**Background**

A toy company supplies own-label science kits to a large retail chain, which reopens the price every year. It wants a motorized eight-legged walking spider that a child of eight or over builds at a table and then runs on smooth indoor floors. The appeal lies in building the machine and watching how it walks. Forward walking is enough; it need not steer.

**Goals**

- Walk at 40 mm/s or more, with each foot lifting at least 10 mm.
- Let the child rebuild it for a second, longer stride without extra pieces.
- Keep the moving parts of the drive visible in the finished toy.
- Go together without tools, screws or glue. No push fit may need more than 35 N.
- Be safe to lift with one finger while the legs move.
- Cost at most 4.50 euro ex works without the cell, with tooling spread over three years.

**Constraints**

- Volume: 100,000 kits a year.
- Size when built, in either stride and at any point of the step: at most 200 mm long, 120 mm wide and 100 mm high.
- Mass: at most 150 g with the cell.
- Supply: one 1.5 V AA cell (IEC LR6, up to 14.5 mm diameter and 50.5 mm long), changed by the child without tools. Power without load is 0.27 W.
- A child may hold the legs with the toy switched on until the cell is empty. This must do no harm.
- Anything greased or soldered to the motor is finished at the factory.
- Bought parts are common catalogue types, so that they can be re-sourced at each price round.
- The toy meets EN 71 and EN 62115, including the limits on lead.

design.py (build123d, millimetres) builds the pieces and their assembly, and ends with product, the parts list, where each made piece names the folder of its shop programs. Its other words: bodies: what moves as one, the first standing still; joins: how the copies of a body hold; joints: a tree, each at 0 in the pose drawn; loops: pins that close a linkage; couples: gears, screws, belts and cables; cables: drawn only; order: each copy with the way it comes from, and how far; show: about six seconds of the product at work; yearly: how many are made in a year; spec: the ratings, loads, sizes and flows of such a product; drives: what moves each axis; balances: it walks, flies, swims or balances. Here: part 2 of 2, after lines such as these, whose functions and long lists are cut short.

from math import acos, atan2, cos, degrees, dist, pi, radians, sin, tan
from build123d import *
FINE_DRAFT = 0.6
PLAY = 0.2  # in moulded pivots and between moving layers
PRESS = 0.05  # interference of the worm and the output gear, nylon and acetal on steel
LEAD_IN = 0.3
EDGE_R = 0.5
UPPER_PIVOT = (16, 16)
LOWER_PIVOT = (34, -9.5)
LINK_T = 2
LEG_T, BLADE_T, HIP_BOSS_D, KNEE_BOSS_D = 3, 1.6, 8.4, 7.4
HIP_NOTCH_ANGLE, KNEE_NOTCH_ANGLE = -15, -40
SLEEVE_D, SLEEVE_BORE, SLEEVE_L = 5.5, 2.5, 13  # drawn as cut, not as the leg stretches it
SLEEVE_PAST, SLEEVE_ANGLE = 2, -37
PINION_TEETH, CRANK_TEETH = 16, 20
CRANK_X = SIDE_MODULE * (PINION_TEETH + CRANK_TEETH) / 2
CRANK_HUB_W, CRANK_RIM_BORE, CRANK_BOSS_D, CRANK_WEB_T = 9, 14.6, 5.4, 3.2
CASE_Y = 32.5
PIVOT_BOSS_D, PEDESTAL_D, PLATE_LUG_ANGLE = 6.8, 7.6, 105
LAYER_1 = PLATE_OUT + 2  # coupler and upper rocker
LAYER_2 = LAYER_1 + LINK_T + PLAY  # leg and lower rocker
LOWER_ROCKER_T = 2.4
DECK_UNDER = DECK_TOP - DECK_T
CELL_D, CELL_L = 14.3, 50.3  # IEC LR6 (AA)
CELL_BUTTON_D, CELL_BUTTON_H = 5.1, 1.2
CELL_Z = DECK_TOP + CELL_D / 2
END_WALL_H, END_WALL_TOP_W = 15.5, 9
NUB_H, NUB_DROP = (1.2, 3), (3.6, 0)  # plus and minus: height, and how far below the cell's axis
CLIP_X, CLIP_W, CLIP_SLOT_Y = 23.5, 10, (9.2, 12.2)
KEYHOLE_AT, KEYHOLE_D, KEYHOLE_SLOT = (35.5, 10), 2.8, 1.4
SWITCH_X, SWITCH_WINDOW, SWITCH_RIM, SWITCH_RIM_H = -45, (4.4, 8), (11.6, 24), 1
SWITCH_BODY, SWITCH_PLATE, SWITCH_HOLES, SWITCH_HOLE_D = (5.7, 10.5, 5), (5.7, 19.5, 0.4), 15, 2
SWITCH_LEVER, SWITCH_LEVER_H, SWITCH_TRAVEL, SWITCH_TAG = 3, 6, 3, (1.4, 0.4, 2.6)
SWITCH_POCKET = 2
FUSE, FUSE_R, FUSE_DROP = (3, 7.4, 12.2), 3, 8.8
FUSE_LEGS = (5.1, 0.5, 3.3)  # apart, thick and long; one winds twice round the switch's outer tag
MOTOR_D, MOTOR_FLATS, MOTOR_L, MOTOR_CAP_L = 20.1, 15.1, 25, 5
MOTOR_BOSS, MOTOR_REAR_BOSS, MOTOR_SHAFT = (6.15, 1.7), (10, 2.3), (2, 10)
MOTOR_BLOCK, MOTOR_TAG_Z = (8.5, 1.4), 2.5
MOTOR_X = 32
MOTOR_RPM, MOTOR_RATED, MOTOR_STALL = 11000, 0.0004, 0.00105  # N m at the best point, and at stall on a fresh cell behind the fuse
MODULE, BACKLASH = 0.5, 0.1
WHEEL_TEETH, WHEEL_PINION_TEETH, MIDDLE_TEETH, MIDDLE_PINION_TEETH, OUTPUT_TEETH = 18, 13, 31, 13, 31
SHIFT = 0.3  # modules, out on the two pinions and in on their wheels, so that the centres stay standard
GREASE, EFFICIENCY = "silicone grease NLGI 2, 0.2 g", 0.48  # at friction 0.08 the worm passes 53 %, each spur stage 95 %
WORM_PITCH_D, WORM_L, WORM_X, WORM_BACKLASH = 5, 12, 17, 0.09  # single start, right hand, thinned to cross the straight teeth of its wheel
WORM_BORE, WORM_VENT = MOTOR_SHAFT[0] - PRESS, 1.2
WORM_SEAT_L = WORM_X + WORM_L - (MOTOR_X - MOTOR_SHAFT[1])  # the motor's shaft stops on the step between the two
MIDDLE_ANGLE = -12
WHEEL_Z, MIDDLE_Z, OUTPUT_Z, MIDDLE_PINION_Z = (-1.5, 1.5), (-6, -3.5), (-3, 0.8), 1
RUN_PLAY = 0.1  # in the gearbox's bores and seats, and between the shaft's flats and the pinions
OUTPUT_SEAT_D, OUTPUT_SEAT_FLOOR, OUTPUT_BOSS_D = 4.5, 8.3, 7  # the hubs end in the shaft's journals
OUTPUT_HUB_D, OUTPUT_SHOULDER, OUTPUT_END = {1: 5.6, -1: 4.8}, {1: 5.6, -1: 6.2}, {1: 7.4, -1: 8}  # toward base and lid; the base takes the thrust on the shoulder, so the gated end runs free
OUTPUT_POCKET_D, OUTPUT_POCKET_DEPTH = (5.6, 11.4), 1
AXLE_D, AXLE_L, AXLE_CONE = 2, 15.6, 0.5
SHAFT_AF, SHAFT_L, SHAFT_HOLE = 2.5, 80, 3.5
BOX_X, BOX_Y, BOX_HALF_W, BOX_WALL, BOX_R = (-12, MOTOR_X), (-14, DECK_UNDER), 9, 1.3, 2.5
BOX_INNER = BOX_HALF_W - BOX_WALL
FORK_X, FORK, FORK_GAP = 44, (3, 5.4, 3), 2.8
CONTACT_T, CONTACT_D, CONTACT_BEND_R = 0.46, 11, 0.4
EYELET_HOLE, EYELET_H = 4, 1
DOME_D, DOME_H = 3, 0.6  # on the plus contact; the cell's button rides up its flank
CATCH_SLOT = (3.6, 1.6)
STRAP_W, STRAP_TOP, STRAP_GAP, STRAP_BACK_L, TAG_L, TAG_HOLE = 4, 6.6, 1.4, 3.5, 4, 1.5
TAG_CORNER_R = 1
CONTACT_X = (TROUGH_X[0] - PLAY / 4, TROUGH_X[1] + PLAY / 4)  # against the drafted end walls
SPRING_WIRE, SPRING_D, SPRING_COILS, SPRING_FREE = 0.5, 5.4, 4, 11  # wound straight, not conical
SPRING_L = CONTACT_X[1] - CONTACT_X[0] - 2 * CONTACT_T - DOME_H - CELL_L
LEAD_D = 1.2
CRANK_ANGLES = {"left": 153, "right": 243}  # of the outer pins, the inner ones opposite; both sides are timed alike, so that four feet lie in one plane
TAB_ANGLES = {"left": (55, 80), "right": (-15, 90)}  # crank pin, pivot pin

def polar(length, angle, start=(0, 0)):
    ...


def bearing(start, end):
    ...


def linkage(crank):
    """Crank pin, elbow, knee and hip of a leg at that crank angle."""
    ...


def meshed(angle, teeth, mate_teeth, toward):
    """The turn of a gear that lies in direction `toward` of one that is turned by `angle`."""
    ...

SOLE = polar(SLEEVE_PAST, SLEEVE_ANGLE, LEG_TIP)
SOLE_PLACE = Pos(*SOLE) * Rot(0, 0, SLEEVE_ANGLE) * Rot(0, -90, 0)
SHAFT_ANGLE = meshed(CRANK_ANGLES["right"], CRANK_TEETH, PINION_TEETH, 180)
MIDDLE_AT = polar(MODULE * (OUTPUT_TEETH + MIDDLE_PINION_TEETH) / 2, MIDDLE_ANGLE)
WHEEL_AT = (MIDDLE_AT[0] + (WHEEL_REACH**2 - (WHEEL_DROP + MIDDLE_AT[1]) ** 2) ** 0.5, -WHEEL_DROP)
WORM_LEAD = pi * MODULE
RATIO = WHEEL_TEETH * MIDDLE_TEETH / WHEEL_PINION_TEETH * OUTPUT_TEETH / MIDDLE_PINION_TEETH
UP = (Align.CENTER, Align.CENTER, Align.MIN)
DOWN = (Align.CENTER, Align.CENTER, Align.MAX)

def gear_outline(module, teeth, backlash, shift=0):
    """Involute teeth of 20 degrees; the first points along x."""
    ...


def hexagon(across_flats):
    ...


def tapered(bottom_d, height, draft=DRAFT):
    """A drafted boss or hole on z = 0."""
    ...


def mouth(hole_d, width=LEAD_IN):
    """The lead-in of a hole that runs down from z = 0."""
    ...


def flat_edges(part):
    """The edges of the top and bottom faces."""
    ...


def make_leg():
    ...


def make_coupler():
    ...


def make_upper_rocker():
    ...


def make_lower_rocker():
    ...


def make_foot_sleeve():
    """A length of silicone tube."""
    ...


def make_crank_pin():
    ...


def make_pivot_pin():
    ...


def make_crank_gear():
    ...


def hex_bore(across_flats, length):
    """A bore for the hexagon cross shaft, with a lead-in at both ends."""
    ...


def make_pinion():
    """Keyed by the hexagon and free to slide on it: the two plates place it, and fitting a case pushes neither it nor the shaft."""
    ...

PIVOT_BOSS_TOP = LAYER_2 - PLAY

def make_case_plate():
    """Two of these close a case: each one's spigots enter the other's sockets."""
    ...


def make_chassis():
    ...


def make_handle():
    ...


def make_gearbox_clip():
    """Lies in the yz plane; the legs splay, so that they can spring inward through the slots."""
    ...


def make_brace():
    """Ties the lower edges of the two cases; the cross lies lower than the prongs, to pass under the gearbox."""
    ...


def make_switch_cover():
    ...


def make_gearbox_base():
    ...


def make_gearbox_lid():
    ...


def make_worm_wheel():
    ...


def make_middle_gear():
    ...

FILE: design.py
def make_output_gear():
    length, middle = OUTPUT_END[1] + OUTPUT_END[-1], (0, 0, (OUTPUT_END[1] - OUTPUT_END[-1]) / 2)
    with BuildPart() as gear:
        with Locations(middle):
            Cylinder((OUTPUT_SEAT_D - RUN_PLAY) / 2, length)
        chamfer(flat_edges(gear.part), PLAY)
        with BuildSketch(Plane.XY.offset(OUTPUT_Z[0])):
            add(gear_outline(MODULE, OUTPUT_TEETH, BACKLASH, -SHIFT))
        extrude(amount=OUTPUT_Z[1] - OUTPUT_Z[0])
        with BuildSketch(*[Plane.XY.offset(z) for z in OUTPUT_Z]):
            Circle(OUTPUT_POCKET_D[1] / 2)
            Circle(OUTPUT_POCKET_D[0] / 2, mode=Mode.SUBTRACT)
        extrude(amount=OUTPUT_POCKET_DEPTH, both=True, mode=Mode.SUBTRACT)
        for side, face in zip((-1, 1), OUTPUT_Z):
            with Locations((0, 0, face)):
                add(tapered(OUTPUT_HUB_D[side], OUTPUT_SHOULDER[side] - side * face, FINE_DRAFT), rotation=(90 - 90 * side, 0, 0))
        with Locations(middle):
            add(hex_bore(SHAFT_AF - PRESS, length), mode=Mode.SUBTRACT)
    return gear.part


def worm_bore():
    """Up from z = 0: the lead-in, the press seat, and a vent beyond the step."""
    with BuildPart() as bore:
        add(mouth(WORM_BORE), rotation=(180, 0, 0))
        Cylinder(WORM_BORE / 2, WORM_SEAT_L, align=UP)
        with Locations((0, 0, WORM_SEAT_L)):
            add(tapered(WORM_VENT, WORM_L - WORM_SEAT_L, FINE_DRAFT))
    return bore.part


def make_worm():
    """Along z; on the +x side a groove's middle lies at z = 0."""
    pitch_r, flank = WORM_PITCH_D / 2, tan(radians(20))
    root, over = pitch_r - 1.25 * MODULE, pitch_r + 1.2 * MODULE
    half = [(r, (WORM_LEAD / 2 + WORM_BACKLASH) / 2 + (r - pitch_r) * flank) for r in (root, over)]
    with BuildPart() as turn:
        with BuildSketch(Plane.XZ):
            Polygon(*[(r, -w) for r, w in half], *reversed(half), align=None)
        sweep(path=Edge.make_helix(WORM_LEAD, WORM_LEAD, pitch_r), is_frenet=True)
    with BuildPart() as worm:
        Cylinder(pitch_r + MODULE, WORM_L, rotation=(0, 0, 45), align=UP)
        for k in range(-1, int(WORM_L / WORM_LEAD) + 2):
            with Locations((0, 0, k * WORM_LEAD)):
                add(turn.part, mode=Mode.SUBTRACT)
        add(worm_bore(), mode=Mode.SUBTRACT)
    return worm.part


def make_axle():
    with BuildPart() as axle:
        Cylinder(AXLE_D / 2, AXLE_L)
        chamfer(axle.edges().filter_by(GeomType.CIRCLE), LEAD_IN)
    return axle.part


def make_cross_shaft():
    corner = SHAFT_AF / 2 / cos(radians(30))
    with BuildPart() as shaft:
        Cylinder(corner + PLAY, SHAFT_L)
        chamfer(shaft.edges().filter_by(GeomType.CIRCLE), LEAD_IN + 2 * PLAY)
        extrude(hexagon(SHAFT_AF), SHAFT_L / 2, both=True, mode=Mode.INTERSECT)
    return shaft.part


# Electrics


def contact_body():
    """A disc whose strap hooks over the trough's end wall and ends in a tag for the lead."""
    t, r = CONTACT_T, CONTACT_BEND_R
    back, tag = -STRAP_GAP - t / 2, STRAP_TOP - STRAP_BACK_L - t / 2
    with BuildPart() as contact:
        with BuildSketch(Plane.YZ):
            with BuildLine():
                FilletPolyline((CONTACT_D / 3, t / 2), (STRAP_TOP - t / 2, t / 2), (STRAP_TOP - t / 2, back), (tag, back), (tag, back - TAG_L), radius=r + t / 2)
            trace(line_width=t)
        extrude(amount=STRAP_W / 2, both=True)
        fillet(contact.edges().filter_by(Axis.Y).group_by(Axis.Z)[0], TAG_CORNER_R)
        Cylinder(CONTACT_D / 2, t, align=UP)
        with Locations(Location((0, tag, back - TAG_L + TAG_HOLE), (90, 0, 0))):
            Cylinder(TAG_HOLE / 2, 2 * t, mode=Mode.SUBTRACT)
    return contact.part


def make_contact():
    """The minus contact: its eyelet carries the spring and snaps onto the nub."""
    with BuildPart() as contact:
        add(contact_body())
        Cylinder((EYELET_HOLE + CONTACT_T) / 2, CONTACT_T + EYELET_H, align=UP)
        Hole(EYELET_HOLE / 2)
    return contact.part


def make_plus_contact():
    """A low dome meets the cell's button; the slot under it snaps onto the nub."""
    with BuildPart() as contact:
        add(contact_body())
        for z, mode in ((CONTACT_T, Mode.ADD), (0, Mode.SUBTRACT)):
            with Locations((0, 0, z)):
                Cone(DOME_D / 2 + DOME_H, DOME_D / 2, DOME_H, align=UP, mode=mode)
        fillet(contact.faces().sort_by(Axis.Z)[-1].edges(), CONTACT_T)
        with BuildSketch():
            with Locations((0, -NUB_DROP[0])):
                SlotOverall(*CATCH_SLOT)
        extrude(amount=CONTACT_T, mode=Mode.SUBTRACT)
    return contact.part


def make_cell_spring():
    with BuildPart() as spring:
        Cylinder(SPRING_D / 2, SPRING_L, align=UP)
        Hole(SPRING_D / 2 - SPRING_WIRE)
    return spring.part


def make_cell():
    with BuildPart() as cell:
        Cylinder(CELL_D / 2, CELL_L - CELL_BUTTON_H, align=UP)
        chamfer(cell.edges().filter_by(GeomType.CIRCLE), 0.4)
        Cylinder(CELL_BUTTON_D / 2, CELL_L, align=UP)
    return cell.part


def can_outline():
    with BuildSketch() as outline:
        Circle(MOTOR_D / 2)
        Rectangle(MOTOR_D + 1, MOTOR_FLATS, mode=Mode.INTERSECT)
    return outline.sketch


def make_motor_can():
    with BuildPart() as can:
        extrude(can_outline(), MOTOR_CAP_L - MOTOR_L)
        fillet(can.faces().sort_by(Axis.Z)[-1].edges(), 0.9)
        Cylinder(MOTOR_BOSS[0] / 2, MOTOR_BOSS[1], align=UP)
        Hole(MOTOR_SHAFT[0] / 2 + 0.02)
    return can.part


def make_motor_cap():
    with BuildPart() as cap:
        with BuildSketch(Plane.XY.offset(-MOTOR_L)):
            add(can_outline())
            with Locations((0, MOTOR_FLATS / 2)):
                RectangleRounded(MOTOR_BLOCK[0], 2 * MOTOR_BLOCK[1], EDGE_R)
        extrude(amount=MOTOR_CAP_L)
        with Locations((0, 0, -MOTOR_L)):
            Cylinder(MOTOR_REAR_BOSS[0] / 2, MOTOR_REAR_BOSS[1], align=DOWN)
        with Locations(*[(way * MOTOR_TAG_Z, MOTOR_FLATS / 2 + MOTOR_BLOCK[1], MOTOR_CAP_L / 2 - MOTOR_L) for way in (1, -1)]):
            Box(1.6, 3, 0.3)  # terminals
        with Locations(*[(way * MOTOR_D / 2, 0, MOTOR_CAP_L / 2 - MOTOR_L) for way in (1, -1)]):
            Box(2, 2, MOTOR_CAP_L, mode=Mode.SUBTRACT)  # the can's tabs fold in here
        Hole(MOTOR_SHAFT[0] / 2 + 0.02)
    return cap.part


def make_motor_shaft():
    with BuildPart() as shaft:
        with Locations((0, 0, MOTOR_SHAFT[1])):
            Cylinder(MOTOR_SHAFT[0] / 2, MOTOR_SHAFT[1] + MOTOR_L + 3, align=DOWN)
        chamfer(shaft.edges().filter_by(GeomType.CIRCLE), PLAY)
    return shaft.part


def make_switch_body():
    """Hangs under z = 0; the lever slides along y."""
    with BuildPart() as body:
        with BuildSketch():
            RectangleRounded(*SWITCH_PLATE[:2], 1.5)
            with GridLocations(0, SWITCH_HOLES, 1, 2):
                Circle(SWITCH_HOLE_D / 2, mode=Mode.SUBTRACT)
        extrude(amount=-SWITCH_PLATE[2])
        Box(*SWITCH_BODY, align=DOWN)
        Box(SWITCH_LEVER + PLAY, SWITCH_LEVER + SWITCH_TRAVEL, SWITCH_POCKET, align=DOWN, mode=Mode.SUBTRACT)
        with Locations(*[(0, k * SWITCH_TRAVEL, -SWITCH_BODY[2]) for k in (0, 1)]):  # the third tag is cut off, clear of the fuse's free leg
            Box(*SWITCH_TAG, align=DOWN)
    return body.part


def make_switch_lever():
    with BuildPart() as lever:
        with Locations((0, 0, SWITCH_LEVER_H)):
            Box(SWITCH_LEVER, SWITCH_LEVER, SWITCH_LEVER_H + SWITCH_POCKET - PLAY / 4, align=DOWN)
        chamfer(lever.faces().sort_by(Axis.Z)[-1].edges(), LEAD_IN)
    return lever.part


def make_fuse():
    """Its body hangs under z = 0, and its legs rise along y = 0's two sides."""
    with BuildPart() as fuse:
        with BuildSketch(Plane.YZ):
            with Locations((0, -FUSE[2] / 2)):
                RectangleRounded(FUSE[1], FUSE[2], FUSE_R)
        extrude(amount=FUSE[0] / 2, both=True)
        with Locations(*[(0, way * FUSE_LEGS[0] / 2, -FUSE_R) for way in (1, -1)]):
            Box(FUSE_LEGS[1], FUSE_LEGS[1], FUSE_R + FUSE_LEGS[2], align=UP)
        with Locations((0, SWITCH_TRAVEL, FUSE_LEGS[2])):  # two turns round the tag
            Box(SWITCH_TAG[0] + 2 * FUSE_LEGS[1], SWITCH_TAG[1] + 2 * FUSE_LEGS[1], 2 * FUSE_LEGS[1], align=DOWN)
            Box(SWITCH_TAG[0] - PRESS, SWITCH_TAG[1] - PRESS, 2 * FUSE_LEGS[1], align=DOWN, mode=Mode.SUBTRACT)
    return fuse.part


# Places


def foot_depth(crank):
    """How far a foot reaches below the cross shaft."""
    _, _, knee, hip = linkage(crank)
    thigh = bearing(hip, knee)
    sole = polar(dist((0, 0), SOLE), thigh + bearing((0, 0), SOLE), hip)
    return SLEEVE_D / 2 * abs(cos(radians(thigh + SLEEVE_ANGLE))) - sole[1]


def crank_angle(end, face):
    """Where a leg's pin stands, from the outward direction."""
    angle = CRANK_ANGLES[end] + 180 * (face == "inner")
    return angle if end == "right" else 180 - angle


SIDES = {"near": -1, "far": 1}
ENDS = {"left": -1, "right": 1}
FACES = {"outer": 1, "inner": -1}
LEGS = [(side, end, face) for side in SIDES for end in ENDS for face in FACES]
CORNERS = [(side, end) for side in SIDES for end in ENDS]
ROBOT = Pos(0, 0, max(foot_depth(crank_angle(end, face)) for _, end, face in LEGS))
CHASSIS = ROBOT * Rot(0, 0, 180)  # the motor points to -x
GEARBOX = CHASSIS * Rot(90, 0, 0)
MOTOR = CHASSIS * Pos(MOTOR_X, 0, 0) * Rot(0, -90, 0)
SWITCH = CHASSIS * Pos(SWITCH_X, 0, DECK_UNDER)

MIDDLE_TURN = meshed(-SHAFT_ANGLE, OUTPUT_TEETH, MIDDLE_PINION_TEETH, MIDDLE_ANGLE)
WHEEL_TURN = meshed(MIDDLE_TURN, MIDDLE_TEETH, WHEEL_PINION_TEETH, bearing(MIDDLE_AT, WHEEL_AT))
TOP_TOOTH_X = WHEEL_AT[0] - radians(WHEEL_TURN - 90) * MODULE * WHEEL_TEETH / 2
WORM_TURN = 180 - 360 * (WORM_X + WORM_L - TOP_TOOTH_X) / WORM_LEAD
OUTPUT = GEARBOX * Rot(0, 0, -SHAFT_ANGLE)
WORM = MOTOR * Pos(0, 0, MOTOR_X - WORM_X - WORM_L) * Rot(0, 0, WORM_TURN)
PLUS = CHASSIS * Pos(CONTACT_X[0], 0, CELL_Z) * Rot(90, 90, 0)
MINUS = CHASSIS * Pos(CONTACT_X[1], 0, CELL_Z) * Rot(90, -90, 0)


def case_face(side, facing=-1):
    """The middle plane of a gear case: y is up, and z points along the product's y (1) or against it (-1)."""
    return ROBOT * Pos(0, side * CASE_Y, 0) * Rot(0, 0, 90 + 90 * facing) * Rot(90, 0, 0)


def case_plate(side, face):
    return f"Case plate-{1 + 2 * list(SIDES).index(side) + list(FACES).index(face)}"


def point(place, *at):
    return list((place * Pos(*at)).position)


def way(place, *along):
    return list((place * Pos(*along)).position - place.position)


class Limb:
    """One leg with its three links and two pins, on the outer or inner face of a case."""

    def __init__(self, number, side, end, face):
        facing = SIDES[side] * FACES[face]
        self.number, self.side, self.end, self.name = number, side, end, f"{side} {end} {face}"
        self.plate = case_plate(side, face)
        self.gear = f"Crank gear-{1 + CORNERS.index((side, end))}"
        self.face = case_face(SIDES[side], facing)
        self.hand = -facing * ENDS[end]
        self.pin, self.elbow, self.knee, self.hip = linkage(crank_angle(end, face))
        self.thigh = bearing(self.hip, self.knee)

    def copy(self, piece):
        return f"{piece}-{self.number}"

    def on(self, at, height):
        return self.face * Pos(self.hand * at[0], at[1], height)

    def link(self, start, end, height):
        return self.on(start, height) * Rot(0, 0, bearing((self.hand * start[0], start[1]), (self.hand * end[0], end[1])))

    def leg(self):
        return self.link(self.hip, self.knee, LAYER_2 + LEG_T / 2) * Rot(90 - 90 * self.hand, 0, 0)

    def pivot(self, at, height):
        return {"at": point(self.on(at, height), 0, 0, 0), "axis": way(self.face, 0, 0, self.hand)}

    def bayonet(self, copy, at, angle, out=1):
        """A step in which the copy is pushed on in line with the lugs, then turned to its place."""
        return {"put": [copy], "turn": {**self.pivot(at, LAYER_2), "angle": angle}, "from": way(self.face, 0, 0, out), "travel": 12}

    def joints(self):
        middle_1, middle_2 = LAYER_1 + LINK_T / 2, LAYER_2 + LOWER_ROCKER_T / 2
        return [
            {"name": f"{self.name} crank pin", "type": "hinge", "on": f"{self.side} {self.end} crank", "moves": f"{self.name} coupler", **self.pivot(self.pin, middle_1)},
            {"name": f"{self.name} knee", "type": "hinge", "on": f"{self.name} coupler", "moves": f"{self.name} leg", **self.pivot(self.knee, middle_2)},
            {"name": f"{self.name} upper pivot", "type": "hinge", "on": "frame", "moves": f"{self.name} upper rocker", **self.pivot(UPPER_PIVOT, middle_1)},
            {"name": f"{self.name} lower pivot", "type": "hinge", "on": "frame", "moves": f"{self.name} lower rocker", **self.pivot(LOWER_PIVOT, middle_2)},
        ]

    def loops(self):
        middle = LAYER_2 + LOWER_ROCKER_T / 2
        return [
            {"between": [f"{self.name} coupler", f"{self.name} lower rocker"], **self.pivot(self.elbow, middle)},
            {"between": [f"{self.name} upper rocker", f"{self.name} leg"], **self.pivot(self.hip, middle)},
        ]

    def group(self):
        rocker, coupler = bearing(UPPER_PIVOT, self.hip), bearing(self.pin, self.knee)
        return {"group": self.name, "steps": [
            {"put": [self.copy("Upper rocker")]},
            self.bayonet(self.copy("Leg"), self.hip, rocker - self.thigh - HIP_NOTCH_ANGLE),
            self.bayonet(self.copy("Coupler"), self.knee, self.thigh + KNEE_NOTCH_ANGLE + 180 - coupler, out=-1),
        ]}

    def steps(self):
        return [
            self.bayonet(f"@{self.name}", UPPER_PIVOT, PLATE_LUG_ANGLE - bearing(UPPER_PIVOT, self.hip)),
            self.bayonet(self.copy("Lower rocker"), self.elbow, bearing(self.pin, self.knee) - 180 - bearing(self.elbow, LOWER_PIVOT)),
            {"put": [self.copy("Crank pin"), self.copy("Pivot pin")], "from": way(self.face, 0, 0, 1), "travel": 20},
        ]


LIMBS = [Limb(k + 1, *where) for k, where in enumerate(LEGS)]
CRANKS = [(f"{side} {end}", case_face(SIDES[side]) * Pos(ENDS[end] * CRANK_X, 0, 0)) for side, end in CORNERS]


def lead(colour, *points):
    """An insulated lead through points of the chassis."""
    last = len(points) - 1
    heading = [Vector(points[min(k + 1, last)]) - Vector(points[max(k - 1, 0)]) for k in range(len(points))]
    return {"d": LEAD_D, "finish": f"{colour} plastic", "through": [["frame", point(CHASSIS, *p), way(CHASSIS, *h.normalized())] for p, h in zip(points, heading)]}


def put(copies, place, along, travel):
    return {"put": copies, "from": way(place, *along), "travel": travel}


def case_group(side):
    n, face = 1 + list(SIDES).index(side), case_face(SIDES[side], -SIDES[side])
    return {"group": f"{side} case", "steps": [
        {"put": [case_plate(side, "outer")]},
        put([f"Crank gear-{2 * n - 1}", f"Crank gear-{2 * n}"], face, (0, 0, 1), 20),
        put([f"Pinion-{n}"], face, (0, 0, 1), 20),
        put([case_plate(side, "inner")], face, (0, 0, 1), 20),
        *[step for limb in LIMBS if limb.side == side for step in limb.steps()],
    ]}


if __name__ == "__main__":
    plate, crank_gear, pinion, crank_pin, pivot_pin = make_case_plate(), make_crank_gear(), make_pinion(), make_crank_pin(), make_pivot_pin()
    leg, coupler, upper_rocker, lower_rocker, sleeve = make_leg(), make_coupler(), make_upper_rocker(), make_lower_rocker(), make_foot_sleeve()
    axle = make_axle()
    assembly = Compound(children=[
        CHASSIS * make_chassis(),  # Chassis-1
        CHASSIS * make_handle(),  # Handle-1
        CHASSIS * Pos(CLIP_X, 0, 0) * make_gearbox_clip(),  # Gearbox clip-1
        CHASSIS * make_brace(),  # Brace-1
        GEARBOX * make_gearbox_base(),  # Gearbox base-1
        GEARBOX * make_gearbox_lid(),  # Gearbox lid-1
        MOTOR * make_motor_can(),  # Motor can-1
        MOTOR * make_motor_cap(),  # Motor cap-1
        MOTOR * make_motor_shaft(),  # Motor shaft-1
        WORM * make_worm(),  # Worm-1
        GEARBOX * Pos(*WHEEL_AT) * Rot(0, 0, WHEEL_TURN) * make_worm_wheel(),  # Worm wheel-1
        GEARBOX * Pos(*MIDDLE_AT) * Rot(0, 0, MIDDLE_TURN) * make_middle_gear(),  # Middle gear-1
        *[GEARBOX * Pos(*at, BOX_INNER - AXLE_L / 2) * axle for at in (WHEEL_AT, MIDDLE_AT)],  # Axle
        OUTPUT * make_output_gear(),  # Output gear-1
        OUTPUT * make_cross_shaft(),  # Cross shaft-1
        SWITCH * make_switch_body(),  # Switch body-1
        SWITCH * Pos(0, -SWITCH_TRAVEL / 2, 0) * make_switch_lever(),  # Switch lever-1
        SWITCH * Pos(0, 0, -SWITCH_PLATE[2]) * make_switch_cover(),  # Switch cover-1
        SWITCH * Pos(0, 0, -FUSE_DROP) * make_fuse(),  # Fuse-1
        PLUS * make_plus_contact(),  # Plus contact-1
        MINUS * make_contact(),  # Contact-1
        MINUS * Pos(0, 0, CONTACT_T) * make_cell_spring(),  # Cell spring-1
        MINUS * Pos(0, 0, CONTACT_T + SPRING_L) * make_cell(),  # Cell-1
        *[case_face(side, side * out) * plate for side in SIDES.values() for out in FACES.values()],  # Case plate
        *[case_face(side) * Rot(0, 0, SHAFT_ANGLE) * pinion for side in SIDES.values()],  # Pinion
        *[place * Rot(0, 0, CRANK_ANGLES[end]) * crank_gear for (_, place), (_, end) in zip(CRANKS, CORNERS)],  # Crank gear
        *[limb.link(limb.pin, limb.knee, LAYER_1) * coupler for limb in LIMBS],  # Coupler
        *[limb.link(UPPER_PIVOT, limb.hip, LAYER_1) * upper_rocker for limb in LIMBS],  # Upper rocker
        *[limb.link(LOWER_PIVOT, limb.elbow, LAYER_2 + LOWER_ROCKER_T / 2) * lower_rocker for limb in LIMBS],  # Lower rocker
        *[limb.leg() * leg for limb in LIMBS],  # Leg
        *[limb.leg() * SOLE_PLACE * sleeve for limb in LIMBS],  # Foot sleeve
        *[limb.on(limb.pin, CRANK_HUB_W / 2) * Rot(0, 0, TAB_ANGLES[limb.end][0]) * crank_pin for limb in LIMBS],  # Crank pin
        *[limb.on(LOWER_PIVOT, PIVOT_BOSS_TOP) * Rot(0, 0, TAB_ANGLES[limb.end][1]) * pivot_pin for limb in LIMBS],  # Pivot pin
    ])

BLUE, DEEP_BLUE, GREEN = "clear #2828e0", "translucent #3838d0 plastic", "#7ee01e plastic"
SMOKE, DEEP_SMOKE = "clear #58544c", "translucent #7c7a74 plastic"
MOTOR_NAME = "small brushed DC motor 130, 1.5 V, 11000 rpm, 0.18 A"
SWITCH_NAME = "slide switch with ears, holes 15 apart, SPDT, silver-plated contacts, 2 A at 6 V DC"
FUSE_NAME = "resettable fuse (PPTC), radial leads 5.1 apart, holds 0.9 A, trips at 1.8 A"
MADE = [
    *[(name, "ABS", BLUE) for name in ("Handle", "Gearbox clip", "Switch cover")],
    *[(name, "ABS", DEEP_BLUE) for name in ("Chassis", "Brace", "Case plate", "Pinion", "Crank gear", "Crank pin", "Pivot pin")],
    ("Leg", "ABS", SMOKE),
    *[(name, "ABS", DEEP_SMOKE) for name in ("Coupler", "Upper rocker", "Lower rocker")],
    *[(name, "ABS", "clear") for name in ("Gearbox base", "Gearbox lid")],
    ("Worm", "PA6", GREEN),
    *[(name, "acetal (POM)", GREEN) for name in ("Worm wheel", "Middle gear", "Output gear")],
    ("Foot sleeve", "silicone", "#ff1493 rubber"),
    *[(name, "cold-heading steel C10C", "nickel") for name in ("Axle", "Cross shaft")],  # unleaded, as a toy must be
    *[(name, "brass C260", "nickel") for name in ("Contact", "Plus contact")],
    ("Cell spring", "spring steel", "nickel"),
]
TAG_X = STRAP_GAP + CONTACT_T / 2 + TAG_L - TAG_HOLE
TAG_Z = CELL_Z + STRAP_TOP - STRAP_BACK_L
FORK_Y = BOX_HALF_W + FORK[2] / 2
SWITCH_TAG_X = SWITCH_X + SWITCH_TAG[0] / 2
SWITCH_TAG_Z = DECK_UNDER - SWITCH_BODY[2] - SWITCH_TAG[2] / 2
MOTOR_TAG = (MOTOR_X + MOTOR_L - MOTOR_CAP_L / 2, MOTOR_FLATS / 2 + MOTOR_BLOCK[1] + 1)
ACROSS = way(GEARBOX, 0, 0, 1)

product = {
    "name": "Kit",
    "yearly": 100000,
    "pieces": {
        **{name: {"folder": name.lower().replace(" ", "_"), "material": material, "finish": finish} for name, material, finish in MADE},
        "Motor can": {"bought": MOTOR_NAME, "material": "steel", "finish": "zinc steel", "grams": 14.6},
        "Motor cap": {"bought": MOTOR_NAME, "material": "PA6", "finish": "#f0ecd8 plastic", "grams": 1.5},
        "Motor shaft": {"bought": MOTOR_NAME, "material": "steel", "finish": "steel", "grams": 0.9},
        "Switch body": {"bought": SWITCH_NAME, "material": "steel", "finish": "blackened steel", "grams": 0.8},
        "Switch lever": {"bought": SWITCH_NAME, "material": "acetal (POM)", "finish": "black plastic", "grams": 0.1},
        "Fuse": {"bought": FUSE_NAME, "finish": "#e0b020 paint", "grams": 0.5},
        "Cell": {"bought": "CELL AA", "finish": "#2430b0 paint", "grams": 23},
    },
    "bodies": {
        "frame": ["Chassis-1"],
        "rotor": ["Motor shaft-1", "Worm-1"],
        "worm wheel": ["Worm wheel-1"],
        "middle gear": ["Middle gear-1"],
        "shaft": ["Cross shaft-1", "Output gear-1", "Pinion-1", "Pinion-2"],
        "switch lever": ["Switch lever-1"],
        **{f"{name} crank": [f"Crank gear-{k + 1}", f"Crank pin-{2 * k + 1}", f"Crank pin-{2 * k + 2}"] for k, (name, _) in enumerate(CRANKS)},
        **{f"{limb.name} {piece.lower()}": [limb.copy(piece)] for limb in LIMBS for piece in ("Coupler", "Upper rocker", "Lower rocker")},
        **{f"{limb.name} leg": [limb.copy("Leg"), limb.copy("Foot sleeve")] for limb in LIMBS},
    },
    "joins": [
        ["Worm-1", "Motor shaft-1", "press"],
        ["Output gear-1", "Cross shaft-1", "press"],
        ["Gearbox base-1", "Gearbox lid-1", "press"],
        ["Gearbox clip-1", "Chassis-1", "snap"],
        ["Handle-1", "Chassis-1", "snap"],
        ["Cell-1", "Chassis-1", "snap"],
        ["Switch cover-1", "Chassis-1", "press"],
        ["Fuse-1", "Switch body-1", "crimp"],  # wound round the tag and soldered
        *[[contact, "Chassis-1", "snap"] for contact in ("Plus contact-1", "Contact-1")],
        ["Cell spring-1", "Contact-1", "crimp"],
        *[[case_plate(side, "outer"), case_plate(side, "inner"), "press"] for side in SIDES],
        *[[case_plate(side, "inner"), "Chassis-1", "press"] for side in SIDES],
        *[["Brace-1", case_plate(side, "outer"), "snap"] for side in SIDES],
        *[[limb.copy("Crank pin"), limb.gear, "press"] for limb in LIMBS],
        *[[limb.copy("Pivot pin"), limb.plate, "press"] for limb in LIMBS],
        *[[limb.copy("Foot sleeve"), limb.copy("Leg"), "press"] for limb in LIMBS],
    ],
    "joints": [
        {"name": "shaft", "type": "hinge", "on": "frame", "moves": "shaft", "at": point(GEARBOX, 0, 0, 0), "axis": ACROSS},
        {"name": "middle gear", "type": "hinge", "on": "frame", "moves": "middle gear", "at": point(GEARBOX, *MIDDLE_AT, 0), "axis": ACROSS},
        {"name": "worm wheel", "type": "hinge", "on": "frame", "moves": "worm wheel", "at": point(GEARBOX, *WHEEL_AT, 0), "axis": ACROSS},
        {"name": "rotor", "type": "hinge", "on": "frame", "moves": "rotor", "at": point(MOTOR, 0, 0, 0), "axis": way(MOTOR, 0, 0, 1)},
        {"name": "switch", "type": "slide", "on": "frame", "moves": "switch lever", "at": point(SWITCH, 0, 0, 0), "axis": way(SWITCH, 0, 1, 0), "range": [0, SWITCH_TRAVEL]},
        *[{"name": f"{name} crank", "type": "hinge", "on": "frame", "moves": f"{name} crank", "at": point(place, 0, 0, 0), "axis": ACROSS} for name, place in CRANKS],
        *[joint for limb in LIMBS for joint in limb.joints()],
    ],
    "loops": [loop for limb in LIMBS for loop in limb.loops()],
    # The motor drives the worm, and the worm the shaft; the train is listed from the shaft back to the motor
    "couples": [
        {"follows": "middle gear", "drive": "shaft", "ratio": -OUTPUT_TEETH / MIDDLE_PINION_TEETH, "between": ["Middle gear-1", "Output gear-1"]},
        {"follows": "worm wheel", "drive": "middle gear", "ratio": -MIDDLE_TEETH / WHEEL_PINION_TEETH, "between": ["Worm wheel-1", "Middle gear-1"]},
        {"follows": "rotor", "drive": "worm wheel", "ratio": -WHEEL_TEETH, "between": ["Worm-1", "Worm wheel-1"]},
        *[{"follows": f"{name} crank", "drive": "shaft", "ratio": -PINION_TEETH / CRANK_TEETH, "between": [f"Crank gear-{k + 1}", f"Pinion-{k // 2 + 1}"]} for k, (name, _) in enumerate(CRANKS)],
    ],
    # The greased train gives 20 mN m rated and 52 at stall on a fresh cell, 39 on one run down to 1.2 V; the speed is that without load.
    "drives": [{"joint": "shaft", "by": ["Motor can-1", "Motor shaft-1"], "rated": round(MOTOR_RATED * RATIO * EFFICIENCY, 4), "peak": round(MOTOR_STALL * RATIO * EFFICIENCY, 4), "speed": round(6 * MOTOR_RPM / RATIO)}],
    "balances": True,  # it walks, with one foot of each corner down
    # One rail: alkaline AA cell, 1.5 V; 0.18 A without load, 0.45 A walking, 1.07 A at stall (motor 1 ohm; cell, spring and leads 0.3; fuse 0.1). Plus contact,
    # short black lead, 0.9 A resettable fuse, 2 A slide switch (the only stop), red lead, motor, black lead through the deck's keyhole, minus contact, spring. The leads are
    # 26 AWG, soldered to motor, fuse and switch and twisted through the contacts' tags. There is no board, sensor or brake: in a lasting stall that doesn't trip the fuse, the cell
    # sags to 1.2 V and the winding warms to 1.2 ohm, so the can sheds 1 W and rises about 40 K.
    "cables": [
        lead("black", (CONTACT_X[0] - TAG_X, 0, TAG_Z), (-39, -1, 30.5), (-43, -5, 32.5), (-47, -11, 28), (-43.5, -16.5, 15.5), (-35, -14.5, 8), (-33, -7, 6), (-39, -2.6, 5.5), (SWITCH_X + FUSE_LEGS[1] / 2, -FUSE_LEGS[0] / 2, SWITCH_TAG_Z)),
        lead("red", (*MOTOR_TAG, MOTOR_TAG_Z), (49.5, 10, 1.5), (FORK_X, FORK_Y, FORK_GAP / 4), (38, 14, 2.5), (33.5, 16.5, 12), (22, 13.5, 22.5), (10, 10.5, 26), (0, 9, 26), (-10, 10.5, 23.5), (-21, 15, 16), (-28, 15, 8), (-34, 6.5, 4.5), (-39.5, 1.5, 5), (SWITCH_TAG_X, 0, SWITCH_TAG_Z)),
        lead("black", (*MOTOR_TAG, -MOTOR_TAG_Z), (49.5, 10.5, -0.5), (FORK_X, FORK_Y, -FORK_GAP / 4), (37.5, 10.5, 1.5), (*KEYHOLE_AT, 8), (*KEYHOLE_AT, 15), (38.5, 10, 24), (36, 4.5, 28), (CONTACT_X[1] + TAG_X, 0, TAG_Z)),
    ],
    "order": [
        {"group": "motor", "steps": [{"put": ["Motor can-1", "Motor cap-1", "Motor shaft-1"]}, put(["Worm-1"], MOTOR, (0, 0, 1), 15)]},
        {"group": "output", "steps": [{"put": ["Cross shaft-1"]}, put(["Output gear-1"], GEARBOX, (0, 0, 1), 50)]},  # the shaft stops on the floor of a bored anvil, 32 deep
        {"group": "gearmotor", "steps": [
            {"put": ["Gearbox base-1"]},
            *[put(copies, GEARBOX, (0, 0, -1), travel) for copies, travel in ((["Axle-1", "Axle-2"], 20), (["@motor"], 25), (["Worm wheel-1"], 20), (["@output"], 55), (["Middle gear-1"], 20))],
            {**put(["Gearbox lid-1"], GEARBOX, (0, 0, -1), 45), "first": f"{GREASE}, on the worm, all teeth, both axles and both journals"},
        ]},
        {"group": "minus", "steps": [{"put": ["Contact-1"]}, put(["Cell spring-1"], MINUS, (0, 0, 1), 10)]},
        {"group": "fused switch", "steps": [  # the fuse is soldered on, and the cover glued on
            {"put": ["Switch body-1", "Switch lever-1"]},
            put(["Fuse-1"], SWITCH, (0, 0, -1), 15),
            put(["Switch cover-1"], SWITCH, (0, 0, -1), 25),
        ]},
        *[limb.group() for limb in LIMBS],
        *[case_group(side) for side in SIDES],
        {"put": ["Chassis-1"]},
        *[put(copies, CHASSIS, (0, 0, -1), travel) for copies, travel in ((["@gearmotor"], 15), (["Gearbox clip-1"], 35), (["@fused switch"], 15))],
        *[put(copies, CHASSIS, (0, 0, 1), 25) for copies in (["Plus contact-1"], ["@minus"])],
        put(["Handle-1"], CHASSIS, (0, 0, 1), 25),  # its legs are spread on the way, and spring into the notches from the sides
        *[put([f"@{side} case"], ROBOT, (0, sign, 0), 35) for side, sign in SIDES.items()],
        put(["Brace-1"], ROBOT, (0, 0, -1), 15),
        *[put([limb.copy("Foot sleeve")], limb.leg() * Rot(0, 0, SLEEVE_ANGLE), (1, 0, 0), SLEEVE_L) for limb in LIMBS],
        {"put": ["Cell-1"], "path": [way(CHASSIS, 0, 0, END_WALL_H + PLAY), way(CHASSIS, CELL_L + 10, 0, 0)]},
    ],
    "show": [{"move": {"switch": SWITCH_TRAVEL}, "seconds": 0.5}, {"move": {"shaft": 2250}, "seconds": 5, "steady": True}, {"move": {"switch": 0}, "seconds": 0.5}],
    "spec": {"size": [160, 105, 80], "grams": 134, "volts": 1.5, "watts": 0.27},  # 111 g and the cell; the power is that without load
}
